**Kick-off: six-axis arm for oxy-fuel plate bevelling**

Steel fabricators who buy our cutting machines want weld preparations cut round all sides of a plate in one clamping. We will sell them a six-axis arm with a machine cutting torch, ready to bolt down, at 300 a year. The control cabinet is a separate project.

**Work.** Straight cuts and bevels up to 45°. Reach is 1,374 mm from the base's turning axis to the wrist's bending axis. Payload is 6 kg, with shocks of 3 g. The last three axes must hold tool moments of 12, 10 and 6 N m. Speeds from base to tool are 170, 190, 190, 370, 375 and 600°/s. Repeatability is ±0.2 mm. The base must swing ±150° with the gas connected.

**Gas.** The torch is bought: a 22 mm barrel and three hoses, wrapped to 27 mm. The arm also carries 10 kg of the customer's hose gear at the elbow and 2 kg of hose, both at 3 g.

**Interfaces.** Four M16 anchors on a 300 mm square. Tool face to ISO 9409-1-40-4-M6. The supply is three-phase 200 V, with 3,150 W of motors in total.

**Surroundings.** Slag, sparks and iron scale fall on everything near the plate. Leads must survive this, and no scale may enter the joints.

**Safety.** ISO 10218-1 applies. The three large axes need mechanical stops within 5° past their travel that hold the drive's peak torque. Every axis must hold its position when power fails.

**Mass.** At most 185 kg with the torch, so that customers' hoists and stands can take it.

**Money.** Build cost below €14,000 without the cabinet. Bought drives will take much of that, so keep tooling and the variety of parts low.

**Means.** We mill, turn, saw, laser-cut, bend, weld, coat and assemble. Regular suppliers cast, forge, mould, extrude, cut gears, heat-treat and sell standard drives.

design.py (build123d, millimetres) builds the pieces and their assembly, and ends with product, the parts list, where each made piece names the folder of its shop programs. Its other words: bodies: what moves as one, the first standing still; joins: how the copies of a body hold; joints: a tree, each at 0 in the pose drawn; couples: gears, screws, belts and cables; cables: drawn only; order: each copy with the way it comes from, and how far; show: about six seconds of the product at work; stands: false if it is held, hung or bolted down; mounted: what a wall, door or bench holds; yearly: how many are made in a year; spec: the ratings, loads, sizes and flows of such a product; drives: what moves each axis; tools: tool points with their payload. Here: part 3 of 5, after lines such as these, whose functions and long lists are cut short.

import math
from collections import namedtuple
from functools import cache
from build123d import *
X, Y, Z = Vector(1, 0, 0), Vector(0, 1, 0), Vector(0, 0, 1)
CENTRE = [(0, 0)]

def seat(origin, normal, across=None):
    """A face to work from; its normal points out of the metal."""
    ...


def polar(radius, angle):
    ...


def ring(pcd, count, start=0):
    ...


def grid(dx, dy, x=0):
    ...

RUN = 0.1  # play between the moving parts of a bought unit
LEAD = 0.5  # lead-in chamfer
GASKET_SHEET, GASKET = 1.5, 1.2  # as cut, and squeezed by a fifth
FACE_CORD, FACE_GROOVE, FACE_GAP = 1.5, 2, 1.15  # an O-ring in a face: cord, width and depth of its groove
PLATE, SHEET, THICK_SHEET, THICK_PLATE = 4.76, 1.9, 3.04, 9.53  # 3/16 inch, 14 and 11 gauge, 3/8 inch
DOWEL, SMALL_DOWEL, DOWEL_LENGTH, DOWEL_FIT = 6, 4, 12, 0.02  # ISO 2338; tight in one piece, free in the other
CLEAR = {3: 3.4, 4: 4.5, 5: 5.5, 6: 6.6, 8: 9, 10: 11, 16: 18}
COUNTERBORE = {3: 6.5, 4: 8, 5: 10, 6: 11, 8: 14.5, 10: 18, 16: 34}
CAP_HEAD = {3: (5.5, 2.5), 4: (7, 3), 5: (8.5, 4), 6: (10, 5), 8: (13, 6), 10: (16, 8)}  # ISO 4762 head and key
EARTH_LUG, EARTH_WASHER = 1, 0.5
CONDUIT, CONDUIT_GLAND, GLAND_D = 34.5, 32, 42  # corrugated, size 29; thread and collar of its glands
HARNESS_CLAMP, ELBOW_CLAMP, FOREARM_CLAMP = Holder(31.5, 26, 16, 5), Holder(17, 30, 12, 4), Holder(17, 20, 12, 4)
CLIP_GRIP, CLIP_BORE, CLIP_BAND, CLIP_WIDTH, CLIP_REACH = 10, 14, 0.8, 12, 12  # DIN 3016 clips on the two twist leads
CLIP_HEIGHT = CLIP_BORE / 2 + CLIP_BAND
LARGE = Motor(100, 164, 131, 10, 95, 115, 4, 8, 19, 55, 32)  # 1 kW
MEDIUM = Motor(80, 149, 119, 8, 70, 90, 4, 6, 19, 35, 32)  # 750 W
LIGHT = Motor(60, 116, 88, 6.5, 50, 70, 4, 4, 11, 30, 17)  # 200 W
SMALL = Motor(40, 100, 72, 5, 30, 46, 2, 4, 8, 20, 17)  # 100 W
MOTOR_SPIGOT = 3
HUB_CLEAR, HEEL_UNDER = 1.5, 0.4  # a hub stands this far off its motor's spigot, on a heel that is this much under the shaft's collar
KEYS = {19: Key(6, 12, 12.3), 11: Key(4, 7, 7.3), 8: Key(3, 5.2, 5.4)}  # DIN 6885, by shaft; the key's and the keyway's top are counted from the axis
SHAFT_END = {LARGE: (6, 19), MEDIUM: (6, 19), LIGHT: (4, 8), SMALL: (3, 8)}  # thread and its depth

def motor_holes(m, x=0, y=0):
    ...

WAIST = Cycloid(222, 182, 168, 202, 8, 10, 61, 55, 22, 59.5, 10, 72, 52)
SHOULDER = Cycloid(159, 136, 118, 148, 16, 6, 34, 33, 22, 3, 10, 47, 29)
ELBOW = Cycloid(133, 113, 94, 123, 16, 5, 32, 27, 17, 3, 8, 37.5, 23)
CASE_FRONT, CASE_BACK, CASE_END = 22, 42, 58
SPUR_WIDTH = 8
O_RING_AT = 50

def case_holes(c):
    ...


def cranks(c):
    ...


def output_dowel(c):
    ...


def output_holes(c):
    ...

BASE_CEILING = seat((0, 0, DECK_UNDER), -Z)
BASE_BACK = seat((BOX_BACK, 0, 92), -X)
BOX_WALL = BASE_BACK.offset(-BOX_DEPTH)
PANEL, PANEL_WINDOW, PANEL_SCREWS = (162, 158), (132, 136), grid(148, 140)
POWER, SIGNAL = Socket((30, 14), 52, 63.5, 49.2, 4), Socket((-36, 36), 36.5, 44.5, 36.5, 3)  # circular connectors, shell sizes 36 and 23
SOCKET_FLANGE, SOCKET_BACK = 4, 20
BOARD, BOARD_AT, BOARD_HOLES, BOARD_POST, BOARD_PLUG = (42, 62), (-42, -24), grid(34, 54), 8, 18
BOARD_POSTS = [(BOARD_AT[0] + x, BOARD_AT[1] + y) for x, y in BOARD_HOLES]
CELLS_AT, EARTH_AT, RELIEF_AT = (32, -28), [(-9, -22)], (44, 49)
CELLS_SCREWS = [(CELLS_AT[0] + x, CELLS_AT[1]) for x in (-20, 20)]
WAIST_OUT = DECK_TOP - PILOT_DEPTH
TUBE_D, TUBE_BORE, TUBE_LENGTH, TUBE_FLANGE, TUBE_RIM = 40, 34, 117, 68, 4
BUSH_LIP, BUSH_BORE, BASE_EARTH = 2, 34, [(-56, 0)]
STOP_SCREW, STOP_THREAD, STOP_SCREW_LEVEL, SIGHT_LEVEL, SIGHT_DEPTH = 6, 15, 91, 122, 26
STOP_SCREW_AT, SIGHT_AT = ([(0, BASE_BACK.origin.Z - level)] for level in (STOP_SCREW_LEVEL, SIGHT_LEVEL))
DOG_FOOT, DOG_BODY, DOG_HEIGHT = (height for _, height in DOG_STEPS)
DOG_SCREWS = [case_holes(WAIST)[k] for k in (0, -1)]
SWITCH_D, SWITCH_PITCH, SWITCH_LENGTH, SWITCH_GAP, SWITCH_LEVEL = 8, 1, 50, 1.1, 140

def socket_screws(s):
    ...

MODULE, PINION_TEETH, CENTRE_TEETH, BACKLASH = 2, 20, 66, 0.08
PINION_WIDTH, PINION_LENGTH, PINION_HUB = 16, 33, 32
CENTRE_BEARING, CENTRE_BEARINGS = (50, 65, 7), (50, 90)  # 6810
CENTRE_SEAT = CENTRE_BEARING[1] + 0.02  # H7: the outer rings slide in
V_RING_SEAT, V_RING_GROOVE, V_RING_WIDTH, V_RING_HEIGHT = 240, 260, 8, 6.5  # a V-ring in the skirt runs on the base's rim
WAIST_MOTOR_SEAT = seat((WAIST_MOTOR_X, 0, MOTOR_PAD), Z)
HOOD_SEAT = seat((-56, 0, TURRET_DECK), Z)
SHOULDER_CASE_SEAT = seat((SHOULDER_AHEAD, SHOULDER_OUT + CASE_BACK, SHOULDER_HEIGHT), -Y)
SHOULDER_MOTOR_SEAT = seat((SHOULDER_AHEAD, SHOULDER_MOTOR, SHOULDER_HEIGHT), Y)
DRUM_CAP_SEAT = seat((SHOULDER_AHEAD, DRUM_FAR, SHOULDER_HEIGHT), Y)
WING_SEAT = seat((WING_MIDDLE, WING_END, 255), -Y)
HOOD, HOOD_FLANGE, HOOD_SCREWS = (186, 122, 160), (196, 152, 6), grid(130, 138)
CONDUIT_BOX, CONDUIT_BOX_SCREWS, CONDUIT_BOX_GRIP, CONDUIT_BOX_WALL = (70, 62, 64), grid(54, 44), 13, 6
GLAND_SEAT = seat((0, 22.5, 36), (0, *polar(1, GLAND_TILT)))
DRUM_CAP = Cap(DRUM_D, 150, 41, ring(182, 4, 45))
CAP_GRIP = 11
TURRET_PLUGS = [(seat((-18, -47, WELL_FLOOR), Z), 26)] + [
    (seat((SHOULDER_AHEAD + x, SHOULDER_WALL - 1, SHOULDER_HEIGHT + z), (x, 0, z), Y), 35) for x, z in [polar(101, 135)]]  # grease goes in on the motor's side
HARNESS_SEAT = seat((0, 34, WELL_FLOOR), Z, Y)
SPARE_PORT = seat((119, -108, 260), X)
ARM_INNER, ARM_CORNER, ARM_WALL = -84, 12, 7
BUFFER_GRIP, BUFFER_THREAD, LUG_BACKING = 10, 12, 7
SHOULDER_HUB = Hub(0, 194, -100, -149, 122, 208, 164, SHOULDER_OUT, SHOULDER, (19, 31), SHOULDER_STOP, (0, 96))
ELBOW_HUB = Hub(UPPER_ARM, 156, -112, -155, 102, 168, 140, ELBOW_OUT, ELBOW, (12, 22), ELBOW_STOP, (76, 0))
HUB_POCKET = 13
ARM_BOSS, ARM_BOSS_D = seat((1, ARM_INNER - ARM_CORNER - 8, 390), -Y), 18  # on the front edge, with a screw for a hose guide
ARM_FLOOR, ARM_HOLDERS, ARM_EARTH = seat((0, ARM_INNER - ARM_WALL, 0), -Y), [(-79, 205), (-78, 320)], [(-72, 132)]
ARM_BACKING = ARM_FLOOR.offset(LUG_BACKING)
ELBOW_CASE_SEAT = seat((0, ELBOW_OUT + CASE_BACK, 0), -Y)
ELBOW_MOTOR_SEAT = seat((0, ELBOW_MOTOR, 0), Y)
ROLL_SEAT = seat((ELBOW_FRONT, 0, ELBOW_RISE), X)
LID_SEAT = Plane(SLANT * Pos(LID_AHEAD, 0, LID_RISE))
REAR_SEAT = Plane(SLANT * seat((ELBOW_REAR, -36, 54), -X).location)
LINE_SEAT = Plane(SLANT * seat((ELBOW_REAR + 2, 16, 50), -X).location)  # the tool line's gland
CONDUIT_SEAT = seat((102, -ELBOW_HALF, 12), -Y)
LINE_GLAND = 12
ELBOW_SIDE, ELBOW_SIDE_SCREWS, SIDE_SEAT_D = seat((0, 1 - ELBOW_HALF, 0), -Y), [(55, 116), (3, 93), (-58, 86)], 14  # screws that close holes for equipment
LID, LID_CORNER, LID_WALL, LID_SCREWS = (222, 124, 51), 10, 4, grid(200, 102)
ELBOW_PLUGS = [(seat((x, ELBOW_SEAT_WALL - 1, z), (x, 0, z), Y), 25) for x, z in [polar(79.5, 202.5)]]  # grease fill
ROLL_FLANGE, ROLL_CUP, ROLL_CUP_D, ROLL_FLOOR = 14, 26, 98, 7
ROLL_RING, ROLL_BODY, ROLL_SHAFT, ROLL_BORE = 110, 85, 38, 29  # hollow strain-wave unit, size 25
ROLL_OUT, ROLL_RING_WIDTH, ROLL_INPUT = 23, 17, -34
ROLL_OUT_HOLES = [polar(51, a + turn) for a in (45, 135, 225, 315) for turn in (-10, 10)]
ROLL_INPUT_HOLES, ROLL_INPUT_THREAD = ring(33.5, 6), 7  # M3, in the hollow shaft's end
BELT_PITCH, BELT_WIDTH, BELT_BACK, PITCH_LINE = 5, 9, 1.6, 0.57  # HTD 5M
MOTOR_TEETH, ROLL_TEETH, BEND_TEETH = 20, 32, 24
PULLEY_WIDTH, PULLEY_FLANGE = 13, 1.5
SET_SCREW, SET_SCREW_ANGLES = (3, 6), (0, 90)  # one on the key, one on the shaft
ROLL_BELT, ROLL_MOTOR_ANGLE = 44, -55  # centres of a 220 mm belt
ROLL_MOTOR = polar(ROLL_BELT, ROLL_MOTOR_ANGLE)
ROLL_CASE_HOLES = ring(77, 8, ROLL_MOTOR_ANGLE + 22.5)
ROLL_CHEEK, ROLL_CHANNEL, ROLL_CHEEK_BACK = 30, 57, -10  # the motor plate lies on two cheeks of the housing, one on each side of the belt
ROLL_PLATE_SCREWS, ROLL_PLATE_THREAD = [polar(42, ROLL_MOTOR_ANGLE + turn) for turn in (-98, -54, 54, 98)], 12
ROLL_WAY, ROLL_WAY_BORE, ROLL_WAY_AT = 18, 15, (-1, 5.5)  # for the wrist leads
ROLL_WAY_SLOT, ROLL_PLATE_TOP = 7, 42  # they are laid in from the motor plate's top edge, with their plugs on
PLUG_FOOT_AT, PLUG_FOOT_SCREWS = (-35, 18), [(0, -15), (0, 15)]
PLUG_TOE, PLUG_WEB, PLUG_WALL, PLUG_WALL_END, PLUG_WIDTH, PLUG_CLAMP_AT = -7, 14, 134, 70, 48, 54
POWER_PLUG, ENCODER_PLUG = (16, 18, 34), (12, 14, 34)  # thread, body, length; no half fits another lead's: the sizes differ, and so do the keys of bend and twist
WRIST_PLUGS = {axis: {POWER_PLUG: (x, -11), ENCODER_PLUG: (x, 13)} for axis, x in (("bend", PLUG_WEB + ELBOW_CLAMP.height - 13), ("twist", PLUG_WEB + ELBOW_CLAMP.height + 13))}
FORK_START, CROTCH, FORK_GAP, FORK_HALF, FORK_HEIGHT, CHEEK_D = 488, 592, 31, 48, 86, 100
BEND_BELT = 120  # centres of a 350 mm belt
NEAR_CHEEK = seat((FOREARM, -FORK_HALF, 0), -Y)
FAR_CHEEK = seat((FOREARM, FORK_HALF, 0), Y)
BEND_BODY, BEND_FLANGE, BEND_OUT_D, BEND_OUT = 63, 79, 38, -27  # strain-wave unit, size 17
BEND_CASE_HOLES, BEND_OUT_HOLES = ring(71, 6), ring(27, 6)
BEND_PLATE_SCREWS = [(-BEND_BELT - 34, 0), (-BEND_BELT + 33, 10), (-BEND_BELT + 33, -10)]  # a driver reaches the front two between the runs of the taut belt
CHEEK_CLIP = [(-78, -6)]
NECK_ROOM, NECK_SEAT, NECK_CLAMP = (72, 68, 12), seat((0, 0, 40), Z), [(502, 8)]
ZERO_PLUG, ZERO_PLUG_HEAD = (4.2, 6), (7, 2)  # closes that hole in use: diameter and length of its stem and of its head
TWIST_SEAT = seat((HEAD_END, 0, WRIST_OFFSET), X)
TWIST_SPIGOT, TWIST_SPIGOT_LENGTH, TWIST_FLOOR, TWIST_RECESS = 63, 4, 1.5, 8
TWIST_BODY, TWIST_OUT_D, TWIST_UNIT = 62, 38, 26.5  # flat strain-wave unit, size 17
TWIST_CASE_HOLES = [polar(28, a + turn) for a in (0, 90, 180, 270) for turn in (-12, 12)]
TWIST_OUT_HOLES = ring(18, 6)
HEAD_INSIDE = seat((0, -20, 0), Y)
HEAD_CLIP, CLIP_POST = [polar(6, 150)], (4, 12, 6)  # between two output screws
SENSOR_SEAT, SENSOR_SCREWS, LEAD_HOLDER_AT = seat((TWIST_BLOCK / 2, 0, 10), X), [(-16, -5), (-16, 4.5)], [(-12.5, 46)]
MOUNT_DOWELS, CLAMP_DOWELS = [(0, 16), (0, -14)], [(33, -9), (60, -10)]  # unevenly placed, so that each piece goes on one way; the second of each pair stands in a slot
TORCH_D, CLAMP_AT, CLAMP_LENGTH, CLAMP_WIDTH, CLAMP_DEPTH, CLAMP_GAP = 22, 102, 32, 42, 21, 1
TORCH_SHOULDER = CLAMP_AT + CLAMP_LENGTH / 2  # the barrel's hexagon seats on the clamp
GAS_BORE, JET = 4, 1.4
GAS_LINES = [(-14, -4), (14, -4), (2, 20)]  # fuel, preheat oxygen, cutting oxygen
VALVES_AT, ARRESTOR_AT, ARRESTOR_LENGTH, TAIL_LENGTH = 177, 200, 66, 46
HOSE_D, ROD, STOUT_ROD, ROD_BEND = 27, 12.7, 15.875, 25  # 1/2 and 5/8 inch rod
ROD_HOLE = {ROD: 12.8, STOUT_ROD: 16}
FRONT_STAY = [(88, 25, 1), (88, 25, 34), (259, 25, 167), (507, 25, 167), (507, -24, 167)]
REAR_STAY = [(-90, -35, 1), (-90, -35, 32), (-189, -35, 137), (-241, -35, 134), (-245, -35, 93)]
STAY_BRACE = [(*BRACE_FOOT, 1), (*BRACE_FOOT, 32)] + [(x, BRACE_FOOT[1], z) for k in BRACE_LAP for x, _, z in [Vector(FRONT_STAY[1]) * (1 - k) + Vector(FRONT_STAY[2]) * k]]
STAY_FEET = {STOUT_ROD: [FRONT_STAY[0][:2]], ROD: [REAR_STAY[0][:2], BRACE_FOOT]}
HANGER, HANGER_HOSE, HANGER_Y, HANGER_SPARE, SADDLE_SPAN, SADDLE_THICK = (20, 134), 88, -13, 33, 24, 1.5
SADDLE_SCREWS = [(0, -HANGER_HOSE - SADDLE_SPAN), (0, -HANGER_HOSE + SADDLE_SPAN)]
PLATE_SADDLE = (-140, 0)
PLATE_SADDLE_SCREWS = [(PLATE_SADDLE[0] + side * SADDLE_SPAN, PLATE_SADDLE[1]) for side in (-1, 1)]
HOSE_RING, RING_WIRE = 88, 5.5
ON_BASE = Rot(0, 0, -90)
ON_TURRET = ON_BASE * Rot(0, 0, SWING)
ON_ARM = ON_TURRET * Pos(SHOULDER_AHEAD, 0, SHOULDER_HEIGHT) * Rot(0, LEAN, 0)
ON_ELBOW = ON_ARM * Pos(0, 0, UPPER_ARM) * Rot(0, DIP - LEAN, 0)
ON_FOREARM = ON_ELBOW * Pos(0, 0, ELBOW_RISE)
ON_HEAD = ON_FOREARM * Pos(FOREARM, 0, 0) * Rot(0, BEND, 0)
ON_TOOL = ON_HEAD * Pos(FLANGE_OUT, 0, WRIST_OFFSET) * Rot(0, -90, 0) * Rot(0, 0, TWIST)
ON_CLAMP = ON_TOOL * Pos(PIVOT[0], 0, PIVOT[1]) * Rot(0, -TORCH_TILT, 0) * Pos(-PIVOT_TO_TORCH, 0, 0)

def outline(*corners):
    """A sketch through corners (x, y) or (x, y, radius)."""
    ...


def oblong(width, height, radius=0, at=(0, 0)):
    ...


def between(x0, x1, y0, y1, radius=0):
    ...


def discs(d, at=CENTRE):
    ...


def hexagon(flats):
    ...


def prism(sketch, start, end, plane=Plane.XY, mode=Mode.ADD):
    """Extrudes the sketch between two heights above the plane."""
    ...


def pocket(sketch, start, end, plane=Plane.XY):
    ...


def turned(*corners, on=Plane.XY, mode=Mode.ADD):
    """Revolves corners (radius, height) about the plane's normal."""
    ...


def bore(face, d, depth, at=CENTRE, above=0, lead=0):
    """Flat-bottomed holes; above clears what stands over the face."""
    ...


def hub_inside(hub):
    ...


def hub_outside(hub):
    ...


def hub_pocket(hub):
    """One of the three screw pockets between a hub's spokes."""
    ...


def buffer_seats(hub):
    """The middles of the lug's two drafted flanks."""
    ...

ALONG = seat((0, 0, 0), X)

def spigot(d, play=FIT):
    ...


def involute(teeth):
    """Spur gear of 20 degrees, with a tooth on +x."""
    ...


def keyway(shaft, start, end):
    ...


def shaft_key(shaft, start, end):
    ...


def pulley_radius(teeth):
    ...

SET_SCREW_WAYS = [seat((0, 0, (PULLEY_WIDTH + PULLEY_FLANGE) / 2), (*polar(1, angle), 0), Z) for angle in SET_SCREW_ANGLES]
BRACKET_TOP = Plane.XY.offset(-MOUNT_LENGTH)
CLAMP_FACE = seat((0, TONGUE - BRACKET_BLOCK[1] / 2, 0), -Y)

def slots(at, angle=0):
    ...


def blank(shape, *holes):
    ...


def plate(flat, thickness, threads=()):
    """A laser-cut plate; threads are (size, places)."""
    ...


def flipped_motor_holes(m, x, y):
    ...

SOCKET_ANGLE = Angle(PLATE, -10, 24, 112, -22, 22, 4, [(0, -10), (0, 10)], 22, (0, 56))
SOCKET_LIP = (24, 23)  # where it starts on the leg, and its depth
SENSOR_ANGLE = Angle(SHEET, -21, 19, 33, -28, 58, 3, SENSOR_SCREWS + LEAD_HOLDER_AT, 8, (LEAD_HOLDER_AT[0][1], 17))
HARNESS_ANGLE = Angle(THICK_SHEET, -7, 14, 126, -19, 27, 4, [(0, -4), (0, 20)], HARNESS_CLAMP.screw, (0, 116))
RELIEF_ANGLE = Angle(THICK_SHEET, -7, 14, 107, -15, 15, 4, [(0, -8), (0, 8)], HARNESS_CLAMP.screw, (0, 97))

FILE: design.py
PANEL_THREADS = [(3, socket_screws(SIGNAL) + BOARD_POSTS), (4, socket_screws(POWER) + EARTH_AT + [(RELIEF_AT[0] + y, RELIEF_AT[1] + x) for x, y in RELIEF_ANGLE.screws])]
ROLL_PLATE_THREADS = [(4, flipped_motor_holes(LIGHT, *ROLL_MOTOR) + [(PLUG_FOOT_AT[0] + x, PLUG_FOOT_AT[1] + y) for x, y in PLUG_FOOT_SCREWS])]
BEND_PLATE_THREADS = [(4, flipped_motor_holes(SMALL, -BEND_BELT, 0))]


def connector_plate_flat():
    return blank(oblong(*PANEL, 6), discs(CLEAR[5], PANEL_SCREWS), *[discs(s.d + 1.5, [s.at]) for s in (POWER, SIGNAL)], discs(CLEAR[3], CELLS_SCREWS))


def make_connector_plate():
    return plate(connector_plate_flat(), PLATE, PANEL_THREADS)


def hub_plate_flat(hub):
    return blank(offset(hub_pocket(hub), -0.5), discs(CLEAR[hub.gear.out_screw], output_holes(hub.gear)[:3]))


def make_shoulder_hub_plate():
    """Spreads the load of three screw heads over the floor of a hub's pocket."""
    return plate(hub_plate_flat(SHOULDER_HUB), THICK_SHEET)


def make_elbow_hub_plate():
    return plate(hub_plate_flat(ELBOW_HUB), THICK_SHEET)


def roll_plate_flat():
    (x, y), half, top = ROLL_WAY_AT, ROLL_WAY_SLOT / 2, ROLL_PLATE_TOP
    lead_slot = [(x + half, top, 3), (x + half, y), (x - half, y), (x - half, top, 3)]
    edge = outline((-45, -30, 6), (-4, -66, 5), (55, -66, 4), (55, 2, 8), (36, top, 6), *lead_slot, (-45, top, 4))
    with BuildSketch() as sketch:
        add(blank(edge, discs(ROLL_WAY, [ROLL_WAY_AT])))
        fillet([v for v in sketch.vertices() if abs(v.X - x) < ROLL_WAY_SLOT and y < v.Y < y + ROLL_WAY], 1)
    return blank(sketch.sketch, discs(LIGHT.spigot + 0.3, [ROLL_MOTOR]), slots(ROLL_PLATE_SCREWS, ROLL_MOTOR_ANGLE))


def make_roll_motor_plate():
    return plate(roll_plate_flat(), PLATE, ROLL_PLATE_THREADS)


def bend_plate_flat():
    edge = outline(*[(x - BEND_BELT, y, r) for x, y, r in ((-36.5, -7, 2), (-23, -24, 6), (41, -24, 5), (41, 24, 5), (-23, 24, 6), (-36.5, 7, 2))])
    open_slot = oblong(12, CLEAR[4], 2.2, (BEND_PLATE_SCREWS[0][0] - 2.25, 0))
    return blank(edge, discs(SMALL.spigot + 0.3, [(-BEND_BELT, 0)]), slots(BEND_PLATE_SCREWS[1:]), open_slot)


def make_bend_motor_plate():
    return plate(bend_plate_flat(), PLATE, BEND_PLATE_THREADS)


def hose_plate_flat():
    tab = [(-109, 13, 8), (PLATE_SADDLE[0] - SADDLE_SPAN - 10, 13, 5)]
    return blank(outline((-109, -60, 8), (109, -60, 8), (109, 30, 8), (72, 60, 8), (-109, 60, 8), *tab, *[(x, -y, r) for x, y, r in tab[::-1]]), oblong(110, 50, 15, (-4, -1)))


def make_hose_plate():
    with BuildPart() as part:
        extrude(hose_plate_flat(), THICK_PLATE)
        pocket(discs(CLEAR[6], LID_SCREWS[1:]), 0, THICK_PLATE)
        pocket(discs(5, PLATE_SADDLE_SCREWS), 0, THICK_PLATE)
        for rod, feet in STAY_FEET.items():
            pocket(discs(ROD_HOLE[rod], feet), 0, THICK_PLATE)
    return part.part


def hanger_flat():
    with BuildSketch() as strap:
        add(between(-HANGER[0] / 2, HANGER[0] / 2, 12 - HANGER[1], 0, 3))
        Circle(STOUT_ROD / 2 + 7)
    return blank(strap.sketch, discs(CLEAR[5], SADDLE_SCREWS + [(0, -HANGER_SPARE)]))


def make_hose_hanger():
    with BuildPart() as hanger:
        extrude(hanger_flat(), PLATE)
        pocket(discs(ROD_HOLE[STOUT_ROD]), 0, PLATE)
    return hanger.part


def angle_bracket(a, lip=None):
    t = a.thickness
    with BuildPart() as bracket:
        prism(outline((a.toe, 0), (a.heel, 0, 2 * t), (a.heel, a.height), (a.heel - t, a.height), (a.heel - t, t, t), (a.toe, t)), -a.y1, -a.y0, Plane.XZ)
        fillet(bracket.edges().filter_by(Axis.X).group_by(Axis.Z)[-1].sort_by(Axis.Y)[1 if lip else 0:], 6)
        if lip:
            edge, end = a.y0 - 2 * t, a.heel - lip[1]
            prism(outline((a.heel, a.y0 + 1), (a.heel, edge, 2 * t), (end, edge), (end, edge + t), (a.heel - t, edge + t, t), (a.heel - t, a.y0 + 1)), lip[0], a.height)
        pocket(discs(CLEAR[a.screw], a.screws), 0, t)
        bore(seat((a.heel, 0, 0), X), a.hole + 0.3, t, [a.hole_at])
    return bracket.part


def make_socket_bracket():
    return angle_bracket(SOCKET_ANGLE, SOCKET_LIP)


def make_sensor_bracket():
    return angle_bracket(SENSOR_ANGLE)


def make_harness_bracket():
    return angle_bracket(HARNESS_ANGLE)


def make_relief_bracket():
    """Carries the base's harness clamp on the connector plate, so that no pull reaches the contacts when the plate is drawn off."""
    return angle_bracket(RELIEF_ANGLE)


def plug_holes():
    return [discs(thread + 0.3, [at]) for plugs in WRIST_PLUGS.values() for (thread, *_), at in plugs.items()]


def make_plug_bracket():
    t = THICK_SHEET
    with BuildPart() as bracket:
        prism(outline((PLUG_TOE, 0), (PLUG_WEB, 0, 2 * t), (PLUG_WEB, PLUG_WALL - t, t), (PLUG_WALL_END, PLUG_WALL - t), (PLUG_WALL_END, PLUG_WALL),
                      (PLUG_WEB - t, PLUG_WALL, 2 * t), (PLUG_WEB - t, t, t), (PLUG_TOE, t)), -PLUG_WIDTH / 2, PLUG_WIDTH / 2, Plane.XZ)
        fillet(bracket.edges().filter_by(Axis.Z).group_by(Axis.X)[-1], 6)
        pocket(discs(CLEAR[4], PLUG_FOOT_SCREWS), 0, t)
        bore(seat((PLUG_WEB, 0, PLUG_CLAMP_AT), X), CLEAR[ELBOW_CLAMP.screw], t)
        for hole in plug_holes():
            pocket(hole, PLUG_WALL - t, PLUG_WALL)
    return bracket.part


def stay(corners, d=ROD):
    with BuildPart() as rod:
        with BuildLine():
            FilletPolyline(*corners, radius=ROD_BEND)
        with BuildSketch(Plane(corners[0])):
            Circle(d / 2)
        sweep()
    return rod.part

def make_front_stay():
    return stay(FRONT_STAY, STOUT_ROD)


def make_stay_brace():
    """Takes the bending off the weld at the front stay's foot."""
    return stay(STAY_BRACE)


def make_rear_stay():
    return stay(REAR_STAY)


RING_ARC = 358


def make_hose_ring():
    with BuildPart() as hoop:
        with BuildSketch(Plane.XZ), Locations((HOSE_RING / 2, 0)):
            Circle(RING_WIRE / 2)
        revolve(revolution_arc=RING_ARC)
    return hoop.part


BOARD_THICK = 1.6


def make_battery_board():
    return plate(blank(oblong(*BOARD), discs(3.2, BOARD_HOLES)), BOARD_THICK)


# ================================================================ bought: servo motors
# The flange's face is z = 0; the shaft points down, and the plugs face +x.
def motor_stations(m):
    """Where the stator and the brake end."""
    return round(0.69 * m.brake), m.brake


def motor_case(m):
    return blank(oblong(m.side, m.side, m.side / 10), *[Rot(0, 0, a) * between(m.pcd / 2 - m.screw - 0.5, m.side, -m.side, m.side) for a in (45, 135, 225, 315)])


def motor_collar(m):
    return m.shaft + (3 if m.shaft > 10 else 2)


@cache
def make_stator(m):
    end = motor_stations(m)[0]
    with BuildPart() as stator:
        prism(blank(oblong(m.side, m.side, m.side / 10), discs(CLEAR[m.screw], motor_holes(m))), 0, m.flange)
        prism(motor_case(m), m.flange, end)
        turned((0, -MOTOR_SPIGOT), (spigot(m.spigot) - LEAD, -MOTOR_SPIGOT), (spigot(m.spigot), LEAD - MOTOR_SPIGOT), (spigot(m.spigot), 0), (0, 0))
        pocket(discs(motor_collar(m) + RUN), -MOTOR_SPIGOT, end)
        pocket(discs(m.side / 2 + 1), m.flange + 2, end - m.flange)
    return stator.part


@cache
def make_rotor(m):
    end, brake = motor_stations(m)
    with BuildPart() as rotor:
        prism(discs(m.shaft - 0.02), -m.reach, 0)
        prism(discs(motor_collar(m)), m.seat - m.reach, brake)
        prism(discs(m.side / 2), m.flange + 2 + RUN, end - m.flange - RUN)  # magnets
        prism(discs(0.66 * m.side), end + 3, end + 6)  # brake disc
        prism(discs(m.shaft / 2), brake, brake + 8)
        prism(discs(0.3 * m.side), brake + 6, brake + 8)  # code disc
        shaft_key(m.shaft, 2 - m.reach, m.seat - m.reach - 3)
        pocket(discs(SHAFT_END[m][0]), -m.reach, SHAFT_END[m][1] - m.reach)
    return rotor.part


@cache
def make_brake(m):
    start, end = motor_stations(m)
    with BuildPart() as brake:
        prism(blank(motor_case(m), discs(motor_collar(m) + 1)), start, end)
        pocket(discs(0.7 * m.side), start, start + 6.3)
    return brake.part


def plug_places(m):
    """Power and brake on one side, encoder on the other."""
    return [Pos(0.05 * m.side, side * 0.33 * m.side, motor_stations(m)[1] + 2 + 0.11 * m.side) for side in (1, -1)]


@cache
def make_encoder(m):
    with BuildPart() as encoder:
        prism(motor_case(m), m.brake, m.length)
        for place in plug_places(m):
            pocket(oblong(m.side, m.side, at=(m.side / 2, math.copysign(0.39 * m.side, place.position.Y))), -0.11 * m.side, m.side, Plane(place))
        pocket(discs(0.34 * m.side), m.brake, m.brake + 10)
    return encoder.part


@cache
def make_plug(m):
    size = 0.1 * m.side
    with BuildPart() as plug:
        prism(outline((-size, -size), (size, -size), (size, size / 2), (size / 2, size), (-size, size)), 0, m.side / 4, ALONG)  # keyed by its cut corner
    return plug.part


# ================================================================ bought: cycloidal reducers
# The output face is z = 0.
MAIN_BEARINGS, MAIN_WIDTH, DISCS, PINS = (17, 47), 10, (27.4, 37.2), 40


def posts(c):
    return discs(c.out / 2 - c.bore / 2 - 16, ring((c.out + c.bore) / 2, 3))


@cache
def make_pin_ring(c):
    r, inside, top = spigot(c.pilot), c.out / 2 + 4, MAIN_BEARINGS[0] + MAIN_WIDTH
    with BuildPart() as case:
        turned((inside, 8), (r, 8), (r, CASE_FRONT), (c.flange / 2, CASE_FRONT), (c.flange / 2, CASE_BACK), (r, CASE_BACK), (r, O_RING_AT - 1.4), (r - 1.55, O_RING_AT - 1.4),
               (r - 1.55, O_RING_AT + 1.4), (r, O_RING_AT + 1.4), (r, CASE_END - 1), (r - 1, CASE_END), (inside, CASE_END), (inside, MAIN_BEARINGS[1]),
               (inside - 3, MAIN_BEARINGS[1]), (inside - 3, top), (inside, top))
        prism(discs(3, ring(c.out + 2, PINS, 180 / PINS)), top, MAIN_BEARINGS[1])
        pocket(discs(CLEAR[c.screw], case_holes(c)), CASE_FRONT, CASE_BACK)
    return case.part


@cache
def make_carrier(c):
    r, journal, hole = spigot(c.out), c.out / 2 - 6 - RUN / 2, c.bore / 2
    front, back = MAIN_BEARINGS
    with BuildPart() as carrier:
        turned((hole, 0), (r - LEAD, 0), (r, LEAD), (r, front - RUN), (journal, front - RUN), (journal, front + MAIN_WIDTH), (hole, front + MAIN_WIDTH))
        prism(posts(c), front + MAIN_WIDTH, back)
        turned((hole, back), (journal, back), (journal, back + MAIN_WIDTH + RUN), (r - 2, back + MAIN_WIDTH + RUN), (r - 2, CASE_END + 1), (hole, CASE_END + 1))
        pocket(discs(c.spur / 2 + RUN, cranks(c)), 6, CASE_END + 1)
        pocket(discs(c.out_screw, output_holes(c)), 0, 19)
        pocket(discs(DOWEL - DOWEL_FIT, output_dowel(c)), 0, DOWEL_LENGTH / 2)
        if c is WAIST:
            bore(Plane.XY.offset(CASE_END + 1), CENTRE_SEAT, CASE_END + 1 - CENTRE_BEARINGS[0], lead=LEAD)
            pocket(discs(c.spur, cranks(c)), 0, 9)  # grease leaves through the cranks' roller bearings
        else:
            pocket(discs(2 * c.spur + 2, cranks(c)), 0, c.spur_at + SPUR_WIDTH + 1)
    return carrier.part


@cache
def make_cycloid_disc(c):
    with BuildPart() as disc:  # lobes drawn clear of the pins
        extrude(blank(discs(c.out - 1.4), discs(4, ring(c.out, PINS - 1, 3)), discs(c.bore), offset(posts(c), 1.5), discs(0.8 * c.spur + RUN, cranks(c))), 9.4)
    return disc.part


@cache
def make_crankshaft(c):
    with BuildPart() as crank:
        prism(discs(c.spur / 2), 7, max(CASE_END, c.spur_at))
        prism(discs(0.8 * c.spur), DISCS[0], DISCS[1] + 9.4)  # eccentrics in their needle cages
        prism(discs(2 * c.spur), c.spur_at, c.spur_at + SPUR_WIDTH)
    return crank.part


@cache
def make_ring(bore_d, outside, width):
    with BuildPart() as part:
        extrude(blank(discs(outside), discs(bore_d)), width)
    return part.part


def make_main_bearing(c):
    return make_ring(c.out - 12, c.out + 8, MAIN_WIDTH)


@cache
def make_lip_seal(shaft, outside, width):
    """Its rubber jacket is 0.25 over the bore; the lip is drawn as it lies on the shaft."""
    a, b = shaft / 2, (outside + 0.25) / 2
    with BuildPart() as seal:
        turned((a + 0.6, 0), (b, 0), (b, width), (b - 0.8, width), (b - 0.8, 1), (a + 1.3, 1), (a + 0.8, width), (a, width), (a, 0.7 * width))
    return seal.part


def make_v_ring():
    """Drawn stretched by 6 % onto its seat, with the lip as it lies on the base's rim."""
    r, heel = V_RING_SEAT / 2 - 0.4, V_RING_WIDTH - 2
    with BuildPart() as seal:
        turned((r, 0), (r + V_RING_HEIGHT, 0), (r + V_RING_HEIGHT, 3.4), (r + 1.5, 3.4), (r + 1.5, heel - 1), (r + V_RING_HEIGHT, V_RING_WIDTH - 0.8),
               (r + V_RING_HEIGHT, V_RING_WIDTH), (r + V_RING_HEIGHT - 0.8, V_RING_WIDTH), (r, heel))
    return seal.part


@cache
def make_o_ring(bore_d, cord=FACE_CORD):
    with BuildPart() as seal:
        Torus((bore_d + cord) / 2, cord / 2)
    return seal.part


INPUT_SCREW_SEAT = 10


def make_input_gear(c, m, motor_face):
    tip = motor_face - m.reach
    with BuildPart() as gear:
        prism(discs(2 * (c.crank - c.spur) - 0.4), c.spur_at, c.spur_at + SPUR_WIDTH)
        prism(discs(16), c.spur_at, tip)
        prism(discs(30), tip - 6, min(tip + m.seat, motor_face - MOTOR_SPIGOT - HUB_CLEAR))
        prism(discs(motor_collar(m) - HEEL_UNDER), tip, tip + m.seat)
        pocket(discs(m.shaft), tip - 1, tip + m.seat)
        keyway(m.shaft, tip - 1, tip + m.seat)
        pocket(discs(CLEAR[6]), 0, tip)
        pocket(discs(COUNTERBORE[6]), 0, INPUT_SCREW_SEAT)
    return gear.part


def make_centre_gear():
    with BuildPart() as gear:
        prism(discs(CENTRE_BEARING[0] + 0.01), CENTRE_BEARINGS[0], CENTRE_BEARINGS[1] + 6.5)  # k5 journals
        prism(discs(54), CENTRE_BEARINGS[0] + CENTRE_BEARING[2], CENTRE_BEARINGS[1])
        prism(discs(2 * (WAIST.crank - WAIST.spur) - 0.4), WAIST.spur_at, WAIST.spur_at + SPUR_WIDTH)
        prism(Rot(0, 0, 180 / CENTRE_TEETH) * involute(CENTRE_TEETH), 73, 85)
        pocket(discs(TUBE_D + 2), 0, 100)
    return gear.part


@cache
def make_inner_ring(size):
    a, b, w = size[0] / 2, size[1] / 2, size[2]
    land = a + 0.3 * (b - a)
    with BuildPart() as race:
        turned((a, 0), (land, 0), (land, w / 2 - 1.5), (b - 1.1, w / 2 - 1.5), (b - 1.1, w / 2 + 1.5), (land, w / 2 + 1.5), (land, w), (a, w))
    return race.part


@cache
def make_outer_ring(size):
    a, b, w = size[0] / 2, size[1] / 2, size[2]
    land = b - 0.3 * (b - a)
    with BuildPart() as race:
        turned((land, 0), (b, 0), (b, w), (land, w), (land, w / 2 + 1.53), (b - 1.07, w / 2 + 1.53), (b - 1.07, w / 2 - 1.53), (land, w / 2 - 1.53))
    return race.part


# ================================================================ bought: strain-wave units
# Bend and twist: the output face is z = 0. The vee is the crossed roller bearing.
Wave = namedtuple("Wave", "out body cup length front out_screw out_holes")
BEND_WAVE = Wave(BEND_OUT_D, BEND_BODY, 43, 27.5, 3, 4, tuple(BEND_OUT_HOLES))
TWIST_WAVE = Wave(TWIST_OUT_D, TWIST_BODY, 43, TWIST_UNIT, 2.5, 3, tuple(TWIST_OUT_HOLES))
BEND_SEAT, BEND_RIM, PULLEY_STANDOFF = FORK_HALF + BEND_OUT, 4, 7.5
WAVE_HEEL = TWIST_UNIT + TWIST_FLOOR + TWIST_SPIGOT_LENGTH - SMALL.reach + SMALL.seat  # an end screw clamps the twist wave generator to the shaft's collar
WAVE_NOSE, WAVE_WASHER = WAVE_HEEL - SMALL.seat - 0.2, (3.2, 10, 1)


def make_flexspline(w):
    r, cup = spigot(w.out), w.cup / 2
    with BuildPart() as output:
        turned((0, 0), (r - 0.3, 0), (r, 0.3), (r, 5), (r + 3, 8), (r, 11), (r, 12), (cup, 12), (cup, w.length - 3), (cup - 0.6, w.length - 3), (cup - 0.6, 12.6), (6.2, 12.6), (6.2, 7), (0, 7))
        pocket(discs(w.out_screw, w.out_holes), 0, 11)
    return output.part


def make_circular_spline(w):
    r, cup, body = spigot(w.out) + RUN / 2, w.cup / 2, spigot(w.body)
    with BuildPart() as case:
        turned((r, w.front), (body, w.front), (body, w.length), (7 + RUN / 2, w.length), (7 + RUN / 2, w.length - 2.5), (cup + 0.2, w.length - 2.5), (cup + 0.2, 15), (cup + 2, 15), (cup + 2, 11.5),
               (r, 11.5), (r, 11), (r + 3, 8), (r, 5))
        if w is BEND_WAVE:
            prism(blank(discs(BEND_FLANGE), discs(w.body - 2), discs(CLEAR[3], BEND_CASE_HOLES)), BEND_SEAT, BEND_SEAT + BEND_RIM)
        else:
            pocket(discs(3, TWIST_CASE_HOLES), w.length - 9, w.length)
            pocket(discs(w.cup + 0.4), 15, w.length)
    return case.part


def make_wave_generator(w):
    end = BEND_SEAT + PULLEY_STANDOFF + PULLEY_WIDTH
    with BuildPart() as wave:
        prism(discs(w.cup - 1.2 - RUN), 15, w.length - 3)
        prism(discs(14), 13, w.length + 1)
        if w is BEND_WAVE:
            prism(discs(SMALL.shaft - 0.02), w.length, end)
            shaft_key(SMALL.shaft, end - 11, end - 1)
        else:
            prism(discs(motor_collar(SMALL) - HEEL_UNDER), WAVE_NOSE, WAVE_HEEL)
            pocket(discs(SMALL.shaft), 0, 40)
            keyway(SMALL.shaft, 13.5, 40)
    return wave.part


# Roll: a hollow unit with a hat-shaped flexspline, drawn from the elbow housing's front face.
ROLL_FOOT, ROLL_RING_BACK = ROLL_FLOOR - ROLL_CUP, ROLL_OUT - ROLL_RING_WIDTH


def make_roll_circular_spline():
    r = spigot(ROLL_BODY)
    with BuildPart() as case:
        turned((21 + RUN / 2, ROLL_FOOT), (r, ROLL_FOOT), (r, 8), (r + 4, 12), (r, 16), (r, 17), (34, 17), (34, -2), (32.2, -2), (32.2, -14), (21 + RUN / 2, -14))
        pocket(discs(4, ROLL_CASE_HOLES), ROLL_FOOT, ROLL_FOOT + 12)
    return case.part


def make_roll_flexspline():
    r, out = spigot(ROLL_BODY) + RUN / 2, spigot(ROLL_RING)
    with BuildPart() as output:
        turned((r, ROLL_RING_BACK), (out, ROLL_RING_BACK), (out, ROLL_OUT), (19 + RUN / 2, ROLL_OUT), (19 + RUN / 2, 18), (31.3, 18), (31.3, -13), (32, -13), (32, 17.5), (r, 17.5),
               (r, 16), (r + 4, 12), (r, 8))
        pocket(discs(4, ROLL_OUT_HOLES), ROLL_OUT - 14, ROLL_OUT)
    return output.part


def make_roll_wave_generator():
    shaft, end = ROLL_SHAFT / 2 - 0.01, ROLL_INPUT - PULLEY_WIDTH
    with BuildPart() as wave:
        turned((ROLL_BORE / 2, end), (shaft, end), (shaft, ROLL_INPUT), (21, ROLL_INPUT), (21, -12), (31.25, -12), (31.25, -3), (21, -3), (21, 17.9), (19, 17.9), (19, ROLL_OUT - 1), (ROLL_BORE / 2, ROLL_OUT - 1))
        pocket(discs(3, ROLL_INPUT_HOLES), end, end + ROLL_INPUT_THREAD)
    return wave.part


# ================================================================ bought: belts, fasteners, fittings
def make_belt(teeth, centres):
    """From the driven pulley at the origin to the motor's on +x; its teeth are left off."""
    def loop(more):
        a, b = pulley_radius(teeth) + more, pulley_radius(MOTOR_TEETH) + more
        lean = math.degrees(math.acos((a - b) / centres))
        (ax, ay), (bx, by) = polar(a, lean), polar(b, lean)
        with BuildSketch() as sketch:
            with BuildLine():
                ThreePointArc((ax, ay), (-a, 0), (ax, -ay))
                Line((ax, -ay), (centres + bx, -by))
                ThreePointArc((centres + bx, -by), (centres + b, 0), (centres + bx, by))
                Line((centres + bx, by), (ax, ay))
            make_face()
        return sketch.sketch

    return plate(blank(loop(BELT_BACK), loop(0.02)), BELT_WIDTH)


@cache
def make_cap_screw(size, length):
    head, key = CAP_HEAD[size]
    with BuildPart() as screw:
        turned((0, -length), (0.4 * size, -length), (size / 2, 0.1 * size - length), (size / 2, 0), (head / 2, 0), (head / 2, 0.9 * size), (head / 2 - 0.08 * size, size), (0, size))
        pocket(hexagon(key), 0.45 * size, size)
    return screw.part


@cache
def make_set_screw(size, length):
    with BuildPart() as screw:
        turned((0, -length), (0.39 * size, -length), (size / 2, 0.11 * size - length), (size / 2, 0), (0, 0))
        pocket(hexagon(size / 2), -0.39 * length, 0)
    return screw.part


@cache
def make_button_screw(size, length):
    with BuildPart() as screw:
        turned((0, -length), (0.4 * size, -length), (size / 2, 0.1 * size - length), (size / 2, 0), (0.95 * size, 0), (0.95 * size, 0.08 * size), (0.86 * size, 0.22 * size),
               (0.39 * size, 0.55 * size), (0, 0.55 * size))
        pocket(hexagon(size / 2 + 0.5), 0.2 * size, size)
    return screw.part


def make_locking_nut():
    with BuildPart() as nut:
        prism(hexagon(8), 0, 4.7)
        turned((0, 4.7), (3.75, 4.7), (3.2, 6.2), (0, 6.2))
        pocket(discs(5), 0, 6.2)
    return nut.part


def make_switch_nut():
    return plate(blank(hexagon(13), discs(SWITCH_D)), 4)


@cache
def make_post(size, length, stud):
    with BuildPart() as post:
        prism(hexagon(CAP_HEAD[size][0]), 0, length)
        prism(discs(size), -stud, 0)
        pocket(discs(size), length - 2 * size - 1, length)
    return post.part


def make_buffer(stop):
    with BuildPart() as buffer:
        prism(oblong(stop.outer - stop.inner, stop.height, 2), 0, stop.thick)
        pocket(discs(CLEAR[stop.screw]), 0, BUFFER_GRIP)
        pocket(discs(COUNTERBORE[stop.screw]), BUFFER_GRIP, stop.thick)
    return buffer.part


def make_dowel(d):
    with BuildPart() as dowel:
        prism(discs(d), 0, DOWEL_LENGTH)
        chamfer(dowel.edges().filter_by(GeomType.CIRCLE), d / 10)
    return dowel.part


def make_blanking_plug():
    with BuildPart() as plug:
        turned((0, -9), (10, -9), (10, 0), (13, 0), (13, 4, 2), (0, 4))
        pocket(hexagon(10), -2, 4)
    return plug.part


def make_zero_plug():
    (stem, length), (head, height) = ZERO_PLUG, ZERO_PLUG_HEAD
    with BuildPart() as plug:
        turned((0, -length), (stem / 2 - LEAD, -length), (stem / 2, 3 * LEAD - length), (stem / 2, 0), (head / 2, 0), (head / 2, height, 1), (0, height))
    return plug.part


def make_socket(s):
    with BuildPart() as socket:
        prism(blank(oblong(s.flange, s.flange, 4), discs(CLEAR[s.screw], grid(s.pitch, s.pitch))), 0, SOCKET_FLANGE)
        prism(discs(s.d), -SOCKET_BACK, 20)
        pocket(blank(discs(s.d - 4.5), oblong(3, 5, at=(0, s.d / 2 - 2.75))), 6, 20)  # keyed mouth
    return socket.part


def make_socket_gasket(s):
    return plate(blank(oblong(s.flange, s.flange, 4), discs(CLEAR[s.screw], grid(s.pitch, s.pitch)), discs(s.d + 0.5)), GASKET_SHEET)


def make_battery_pack():
    with BuildPart() as pack:
        prism(oblong(60, 19, 3), -38, 0)
        pocket(discs(3, [(x - CELLS_AT[0], 0) for x, _ in CELLS_SCREWS]), -9, 0)
    return pack.part


GLAND_FLOOR, GLAND_MOUTH = 4, 16


@cache
def make_conduit_gland():
    with BuildPart() as gland:
        turned((0, -8), (CONDUIT_GLAND / 2, -8), (CONDUIT_GLAND / 2, 0), (GLAND_D / 2, 0), (GLAND_D / 2, GLAND_MOUTH, 2), (0, GLAND_MOUTH))
        pocket(discs(4, ring(GLAND_D + 2, 12)), GLAND_FLOOR, GLAND_MOUTH)  # flutes
        pocket(discs(CONDUIT_GLAND - 5), -8, GLAND_FLOOR)
        pocket(discs(CONDUIT + 0.2), GLAND_FLOOR, GLAND_MOUTH)
    return gland.part


def make_cable_gland():
    with BuildPart() as gland:
        prism(hexagon(15), 0, 3.5)
        turned((0, -8), (LINE_GLAND / 2, -8), (LINE_GLAND / 2, 5.5), (8.4, 5.5), (8.4, 16), (6, 22), (0, 22))
        pocket(discs(5), -8, 22)
    return gland.part


def make_grommet(hole, wall, bore_d):
    """Split, so that it goes round a harness with its plugs on; the wall lies under z = 0."""
    r, lip = hole / 2, hole / 2 + 2
    with BuildPart() as grommet:
        turned((bore_d / 2, BUSH_LIP), (lip, BUSH_LIP), (lip, 0), (r, 0), (r, -wall), (lip - 0.5, -wall), (r, -wall - BUSH_LIP), (bore_d / 2, -wall - BUSH_LIP))
    return grommet.part


def insert_depth(h):
    return min(2 * h.screw + 2, math.floor(h.height - h.bore / 2 - 1))


def make_holder(h):
    """Its latched lid is drawn shut."""
    r = h.bore / 2 + 3
    with BuildPart() as holder:
        prism(between(-r, r, 0, h.height), -h.width / 2, h.width / 2, ALONG)
        prism(discs(2 * r, [(0, h.height)]), -h.width / 2, h.width / 2, ALONG)
        pocket(discs(h.bore, [(0, h.height)]), -h.width, h.width, ALONG)
        pocket(discs(h.screw), 0, insert_depth(h))
    return holder.part


def make_lead_clip():
    """Its screw stands at the origin, and the leads run along x."""
    with BuildPart() as clip:
        prism(discs(2 * CLIP_HEIGHT, [(CLIP_REACH, CLIP_HEIGHT)]), -CLIP_WIDTH / 2, CLIP_WIDTH / 2, ALONG)
        prism(outline((-CLIP_WIDTH / 2, -5, 4), (CLIP_WIDTH / 2, -5, 4), (CLIP_WIDTH / 2, CLIP_REACH), (-CLIP_WIDTH / 2, CLIP_REACH)), 0, 2 * CLIP_BAND)
        pocket(discs(CLIP_BORE, [(CLIP_REACH, CLIP_HEIGHT)]), -CLIP_WIDTH, CLIP_WIDTH, ALONG)
        pocket(discs(CLEAR[4]), 0, 2 * CLIP_BAND)
    return clip.part


def make_round_plug(thread, d, length):
    """A panel socket with its plug on; the thread goes through the bracket."""
    with BuildPart() as plug:
        turned((0, -9), (thread / 2, -9), (thread / 2, 0), (d / 2, 0), (d / 2, 0.4 * length), (0.42 * d, 0.4 * length), (0.42 * d, 0.7 * length), (0.2 * d, length), (0, length))
    return plug.part


def make_panel_nut(thread):
    return plate(blank(hexagon(thread + 4), discs(thread)), 3)


def make_saddle(r, screw, span, width, t):
    foot = span + width / 2 - 1
    with BuildPart() as saddle:
        side = [(foot, 0), (r, 0, 2 * t), (r, 2 * r, r - 0.1)]
        over = [(r + t, 2 * r + t, r + t - 0.1), (r + t, t, t), (foot, t)]
        prism(outline(*side, *[(-x, *rest) for x, *rest in side[::-1] + over[::-1]], *over), -width / 2, width / 2, ALONG)
        pocket(discs(CLEAR[screw], [(0, -span), (0, span)]), 0, 2)
    return saddle.part


@cache
def make_limit_switch():
    with BuildPart() as switch:
        turned((0, -SWITCH_LENGTH), (2, -SWITCH_LENGTH), (3.2, 8 - SWITCH_LENGTH), (SWITCH_D / 2, 8 - SWITCH_LENGTH), (SWITCH_D / 2, 0), (0, 0))
    return switch.part


# ================================================================ bought: torch; the nozzle's tip is z = 0
KNOB_WAYS = (-125, -10, 90)


def knob_places():
    return [Pos(x, y, VALVES_AT) * Rot(0, 0, way) * Rot(0, 90, 0) * Pos(0, 0, 14) for (x, y), way in zip(GAS_LINES, KNOB_WAYS)]


def make_torch():
    """Its needle valves are drawn open, with their knobs fixed."""
    with BuildPart() as torch:
        turned((0, 80), (9, 80), (TORCH_D / 2, 82), (TORCH_D / 2, TORCH_SHOULDER), (0, TORCH_SHOULDER))
        prism(hexagon(24), TORCH_SHOULDER, 136)
        for (x, y), knob in zip(GAS_LINES, knob_places()):
            loft([Pos(x * 0.38, y * 0.38, 136) * discs(8), Pos(x, y, 158) * discs(8)])
            prism(Pos(x, y) * hexagon(14), 158, 167)
            prism(discs(15, [(x, y)]), 167, ARRESTOR_AT)
            prism(discs(14, [(x, y)]), ARRESTOR_AT, ARRESTOR_AT + 10)
            prism(discs(11), -12, 0, Plane(knob))
            outlet = (0, 0, 100) if (x, y) == GAS_LINES[2] else (x * 0.38, y * 0.38, 86)
            loft([Pos(*station) * discs(GAS_BORE) for station in (outlet, (x * 0.38, y * 0.38, 136), (x, y, 158), (x, y, ARRESTOR_AT + 10))], ruled=True, mode=Mode.SUBTRACT)
        pocket(discs(JET), 80, 100)
        pocket(blank(discs(14), discs(3.2)), 80, 87)  # mixing chamber
    return torch.part


def make_nozzle():
    with BuildPart() as nozzle:
        turned((JET / 2, 0), (3.5, 0), (6, 20), (6.5, 42), (9, 46), (9, 80), (JET / 2, 80))
        pocket(discs(0.8, ring(4.4, 6)), 0, 80)  # preheat flames
    return nozzle.part


@cache
def make_valve_knob():
    with BuildPart() as knob:
        turned((0, 0), (3, 0), (3, 6), (11, 6, 1), (11, 16, 2), (0, 16))
        pocket(discs(4, ring(24, 10)), 5, 17)
    return knob.part


@cache
def make_arrestor():
    with BuildPart() as arrestor:
        prism(hexagon(19), 0, 13)
        turned((0, 13), (8, 13), (10.5, 17), (10.5, ARRESTOR_LENGTH - 6), (8, ARRESTOR_LENGTH), (7, ARRESTOR_LENGTH), (7, ARRESTOR_LENGTH + 10), (0, ARRESTOR_LENGTH + 10))
        pocket(discs(14), 0, 10)
        pocket(discs(GAS_BORE), 0, ARRESTOR_LENGTH + 10)
    return arrestor.part


@cache
def make_hose_tail():
    with BuildPart() as tail:
        prism(hexagon(18), 0, 14)
        turned((0, 14), (5, 14), (5, 20), (8, 20), (8, TAIL_LENGTH - 10, 1), (0, TAIL_LENGTH - 10))  # barb, drawn with the hose's end on it
        pocket(discs(14), 0, 10)
        pocket(discs(GAS_BORE), 0, TAIL_LENGTH)
    return tail.part


def make_hose_clip():
    with BuildPart() as clip:
        prism(discs(17.4), -4.5, 4.5)
        prism(between(7, 14, -5, 5, 1.5), -4.5, 4.5)  # worm housing
        prism(Pos(10.5, 0) * hexagon(6), 5, 9, Plane.XZ)
        pocket(discs(16), -5, 5)
    return clip.part


# ================================================================ places
FLIP = Rot(0, 180, 0)


def on(frame, face, lift=0, at=(0, 0)):
    return frame * face.location * Pos(*at, lift)


def each(place, at, lift=0):
    return [place * Pos(x, y, lift) for x, y in at]


def under(place, at, lift=0):
    """The same, turned over."""
    return [p * FLIP for p in each(place, at, lift)]


WAIST_CARRIER, WAIST_CASE = ON_BASE * Pos(0, 0, WAIST_OUT), ON_TURRET * Pos(0, 0, WAIST_OUT)
SHOULDER_CARRIER, ELBOW_CARRIER = (on(ON_ARM, hub_inside(hub), hub.out - hub.inner) for hub in (SHOULDER_HUB, ELBOW_HUB))
SHOULDER_CASE, ELBOW_CASE = on(ON_TURRET, SHOULDER_CASE_SEAT, CASE_BACK) * FLIP, on(ON_ELBOW, ELBOW_CASE_SEAT, CASE_BACK) * FLIP
ON_ROLL, ON_CHEEK, ON_FAR_CHEEK, ON_TWIST = on(ON_ELBOW, ROLL_SEAT), on(ON_FOREARM, NEAR_CHEEK), on(ON_FOREARM, FAR_CHEEK), on(ON_HEAD, TWIST_SEAT)
ON_ROLL_PLATE = ON_ROLL * Pos(0, 0, -ROLL_CUP - ROLL_CHEEK - PLATE)
ON_PLUG_BRACKET = ON_ROLL_PLATE * Pos(*PLUG_FOOT_AT) * Rot(180, 0, 0)
ON_BEND_UNIT = ON_CHEEK * Pos(0, 0, -BEND_SEAT)
ON_TWIST_UNIT = ON_TWIST * Pos(0, 0, TWIST_FLOOR + TWIST_UNIT) * Rot(0, 0, 90) * FLIP
ON_PANEL = on(ON_BASE, BASE_BACK, GASKET)
ON_RELIEF_BRACKET = on(ON_PANEL, seat((*RELIEF_AT, 0), -Z, Y))
ON_BOARD = ON_PANEL * Pos(*BOARD_AT, -BOARD_POST) * FLIP
ON_CONDUIT_BOX = on(ON_TURRET, WING_SEAT, GASKET)
ON_LID = on(ON_ELBOW, LID_SEAT, LID[2])
ON_HANGER = on(ON_LID * Pos(FRONT_STAY[-1][0], HANGER_Y, FRONT_STAY[-1][2]) * Rot(0, 20, 0), Plane.XZ)
ON_SOCKET_BRACKET, ON_SENSOR_BRACKET = on(ON_ELBOW, REAR_SEAT) * Rot(0, 0, -90), on(ON_TWIST, SENSOR_SEAT)
ON_ELBOW_PLUG = on(ON_SOCKET_BRACKET, ALONG, SOCKET_ANGLE.heel, SOCKET_ANGLE.hole_at)
ON_WRIST_PLUG = on(ON_SENSOR_BRACKET, ALONG, SENSOR_ANGLE.heel - SHEET, SENSOR_ANGLE.hole_at) * FLIP
HOSE_LOW, RING_HANGS = (198, 200, 356), (HOSE_RING - RING_WIRE - HOSE_D) / 2
ON_RING = on(ON_TURRET, seat(HOSE_LOW, (0.8, -0.6, 0), Z), at=(-RING_HANGS, 0))
ELBOW_PLUG, WRIST_PLUG = (SOCKET_ANGLE.hole, 36, 66), (SENSOR_ANGLE.hole, 14, 24)

MOTORS = {  # axis: size, the body that carries it, place
    "waist": (LARGE, "turret", on(ON_TURRET, WAIST_MOTOR_SEAT)),
    "shoulder": (LARGE, "turret", on(ON_TURRET, SHOULDER_MOTOR_SEAT) * Rot(0, 0, 180)),
    "elbow": (MEDIUM, "elbow", on(ON_ELBOW, ELBOW_MOTOR_SEAT)),
    "roll": (LIGHT, "elbow", ON_ROLL_PLATE * Pos(*ROLL_MOTOR) * FLIP),
    "bend": (SMALL, "forearm", ON_CHEEK * Pos(-BEND_BELT, 0) * FLIP),
    "twist": (SMALL, "head", ON_TWIST * Pos(0, 0, -TWIST_SPIGOT_LENGTH) * Rot(0, 0, 90) * FLIP),
}
ON_PINION = MOTORS["waist"][2] * Pos(0, 0, LARGE.seat - LARGE.reach - PINION_LENGTH)
MOTOR_PULLEYS = [ON_ROLL * Pos(*ROLL_MOTOR, ROLL_INPUT - PULLEY_WIDTH) * Rot(0, 0, 180), ON_CHEEK * Pos(-BEND_BELT, 0, PULLEY_STANDOFF) * Rot(0, 0, 180)]
ON_ROLL_PULLEY = ON_ROLL * Pos(0, 0, ROLL_INPUT) * Rot(180, 0, 0)
ON_BEND_PULLEY = ON_CHEEK * Pos(0, 0, PULLEY_STANDOFF + PULLEY_WIDTH) * Rot(180, 0, 0)
BELT_EDGE = (PULLEY_WIDTH - BELT_WIDTH) / 2
ON_DOG = WAIST_CASE * Pos(0, 0, CASE_FRONT) * Rot(180, 0, 0)
SHOULDER_BUFFERS, ELBOW_BUFFERS = ([on(ON_ARM, flank) for flank in buffer_seats(hub)] for hub in (SHOULDER_HUB, ELBOW_HUB))
SHOULDER_PLATES, ELBOW_PLATES = ([on(ON_ARM, hub_outside(hub), -HUB_POCKET) * Rot(0, 0, a) for a in (0, 120, 240)] for hub in (SHOULDER_HUB, ELBOW_HUB))
OUTPUT_DOWELS = [each(carrier, output_dowel(c), -DOWEL_LENGTH / 2)[0] for carrier, c in ((WAIST_CARRIER, WAIST), (SHOULDER_CARRIER, SHOULDER), (ELBOW_CARRIER, ELBOW))]
TORCH_DOWELS = under(on(ON_TOOL, BRACKET_TOP), MOUNT_DOWELS, DOWEL_LENGTH / 2) + each(on(ON_CLAMP, CLAMP_FACE), CLAMP_DOWELS, -DOWEL_LENGTH / 2)
ON_HARNESS_BRACKET = on(ON_TURRET, HARNESS_SEAT)
HARNESS_CLAMPS = [on(bracket, ALONG, a.heel - a.thickness, a.hole_at) * FLIP * Rot(0, 0, 90) for bracket, a in ((ON_RELIEF_BRACKET, RELIEF_ANGLE), (ON_HARNESS_BRACKET, HARNESS_ANGLE))]
ON_ELBOW_CLAMP = on(ON_PLUG_BRACKET, seat((PLUG_WEB, 0, PLUG_CLAMP_AT), X, -Z))
ON_CLIP_POST = on(ON_HEAD, HEAD_INSIDE, at=HEAD_CLIP[0])
LEAD_CLIPS = [ON_FAR_CHEEK * Pos(*CHEEK_CLIP[0]), ON_CLIP_POST * Pos(0, 0, CLIP_POST[1]) * Rot(0, 0, -15)]

ON_FOREARM_CLAMP = ON_FOREARM * Pos(*NECK_CLAMP[0], NECK_ROOM[1] / 2) * Rot(180, 0, 0)
SADDLES = [ON_HANGER * Pos(0, -HANGER_HOSE) * Rot(180, 0, 0), ON_LID * Pos(*PLATE_SADDLE, THICK_PLATE) * Rot(0, 0, -90)]
EARTH_POINTS = [*under(ON_PANEL, EARTH_AT), *each(on(ON_BASE, BASE_CEILING), BASE_EARTH), *each(on(ON_ARM, ARM_BACKING), ARM_EARTH)]
CONDUIT_HOLDERS = [place * Rot(0, 0, 90) for place in each(on(ON_ARM, ARM_FLOOR), ARM_HOLDERS)]
ON_PLUGS = {axis: {plug: ON_PLUG_BRACKET * Pos(*at, PLUG_WALL - THICK_SHEET) * FLIP for plug, at in plugs.items()} for axis, plugs in WRIST_PLUGS.items()}
PLUG_NUTS = {plug: [places[plug] * Pos(0, 0, -THICK_SHEET) * FLIP for places in ON_PLUGS.values()] for plug in (POWER_PLUG, ENCODER_PLUG)}
ON_BOX_GLAND, ON_ELBOW_GLAND, ON_LINE_GLAND = on(ON_CONDUIT_BOX, GLAND_SEAT), on(ON_ELBOW, CONDUIT_SEAT), on(ON_ELBOW, LINE_SEAT)
GREASE_PLUGS = [on(ON_TURRET, face) for face, _ in TURRET_PLUGS] + [on(ON_ELBOW, face) for face, _ in ELBOW_PLUGS]
DRAIN_PLUGS = [on(ON_ARM, hub_outside(hub)) for hub in (SHOULDER_HUB, ELBOW_HUB)]
SET_SCREWS = [on(pulley, side, tip + SET_SCREW[1]) for pulley, m in zip((*MOTOR_PULLEYS, ON_BEND_PULLEY), (LIGHT, SMALL, SMALL)) for side, tip in zip(SET_SCREW_WAYS, (KEYS[m.shaft].top, spigot(m.shaft, 0.02)))]
BLANKING_PLUGS = [on(ON_TURRET, SPARE_PORT, 0.1), on(ON_BASE, BOX_WALL, at=SIGHT_AT[0])]


def in_holder(place, h):
    return on(place, ALONG, -h.width / 2, (0, h.height))


def motors(size):
    return [place for m, _, place in MOTORS.values() if m is size]


def motor_screws(axis):
    m, _, place = MOTORS[axis]
    return each(place, motor_holes(m), m.flange)


# Cap screws to ISO 4762, grade 12.9, but for the button heads. Medium threadlocker holds all that have no toothed washer or locking nut.
BUTTON_HEADS = ("Base clamp screw", "Bend plate screw", "Conduit holder screw", "Forearm clamp screw", "Arm boss screw", "Elbow side screw")  # ISO 7380
SCREWS = {  # size, length, body, places
    "Waist output screw": (10, 50, "base", each(on(ON_BASE, BASE_CEILING), output_holes(WAIST))),
    "Waist case screw": (10, 35, "turret", under(WAIST_CASE, case_holes(WAIST)[1:-1], CASE_FRONT)),
    "Waist dog screw": (10, 40, "turret", each(ON_DOG, DOG_SCREWS, DOG_FOOT)),
    "Waist motor screw": (8, 25, "turret", motor_screws("waist")),
    "Pinion screw": (6, 18, "waist rotor", under(ON_PINION, CENTRE, -2)),
    "Panel screw": (5, 14, "base", each(ON_PANEL, PANEL_SCREWS, PLATE)),
    "Power socket screw": (POWER.screw, 10, "base", each(ON_PANEL, socket_screws(POWER), PLATE + GASKET + SOCKET_FLANGE)),
    "Socket screw": (SIGNAL.screw, 10, "base", each(ON_PANEL, socket_screws(SIGNAL), PLATE + GASKET + SOCKET_FLANGE)),
    "Stop pin screw": (STOP_SCREW, 30, "base", each(on(ON_BASE, BOX_WALL), STOP_SCREW_AT)),
    "Relief bracket screw": (4, 8, "base", each(ON_RELIEF_BRACKET, RELIEF_ANGLE.screws, THICK_SHEET)),
    "Base clamp screw": (5, 10, "base", under(HARNESS_CLAMPS[0], CENTRE, -THICK_SHEET)),
    "Turret clamp screw": (5, 10, "turret", under(HARNESS_CLAMPS[1], CENTRE, -THICK_SHEET)),
    "Harness bracket screw": (4, 12, "turret", each(ON_HARNESS_BRACKET, HARNESS_ANGLE.screws, THICK_SHEET)),
    "Forearm clamp screw": (4, 12, "forearm", each(on(ON_FOREARM, NECK_SEAT), NECK_CLAMP)),
    "Battery screw": (3, 12, "base", each(ON_PANEL, CELLS_SCREWS, PLATE)),
    "Board screw": (3, 6, "base", each(ON_BOARD, BOARD_HOLES, BOARD_THICK)),
    "Panel earth screw": (4, 6, "base", each(EARTH_POINTS[0], CENTRE, EARTH_LUG + EARTH_WASHER)),
    "Base earth screw": (4, 8, "base", each(EARTH_POINTS[1], CENTRE, EARTH_LUG + EARTH_WASHER)),
    "Arm earth screw": (4, 8, "upper arm", each(EARTH_POINTS[2], CENTRE, EARTH_LUG + EARTH_WASHER)),
    "Conduit holder screw": (5, 16, "upper arm", under(on(ON_ARM, ARM_FLOOR), ARM_HOLDERS, -ARM_WALL)),
    "Arm boss screw": (5, 10, "upper arm", [on(ON_ARM, ARM_BOSS)]),
    "Elbow side screw": (5, 8, "elbow", each(on(ON_ELBOW, ELBOW_SIDE), ELBOW_SIDE_SCREWS)),
    "Hood screw": (5, 16, "turret", each(on(ON_TURRET, HOOD_SEAT), HOOD_SCREWS, GASKET + HOOD_FLANGE[2])),
    "Conduit box screw": (5, 25, "turret", each(ON_CONDUIT_BOX, CONDUIT_BOX_SCREWS, CONDUIT_BOX_GRIP)),
    "Drum cap screw": (5, 20, "turret", each(on(ON_TURRET, DRUM_CAP_SEAT), DRUM_CAP.screws, GASKET + CAP_GRIP)),
    "Shoulder case screw": (6, 30, "turret", under(SHOULDER_CASE, case_holes(SHOULDER), CASE_FRONT)),
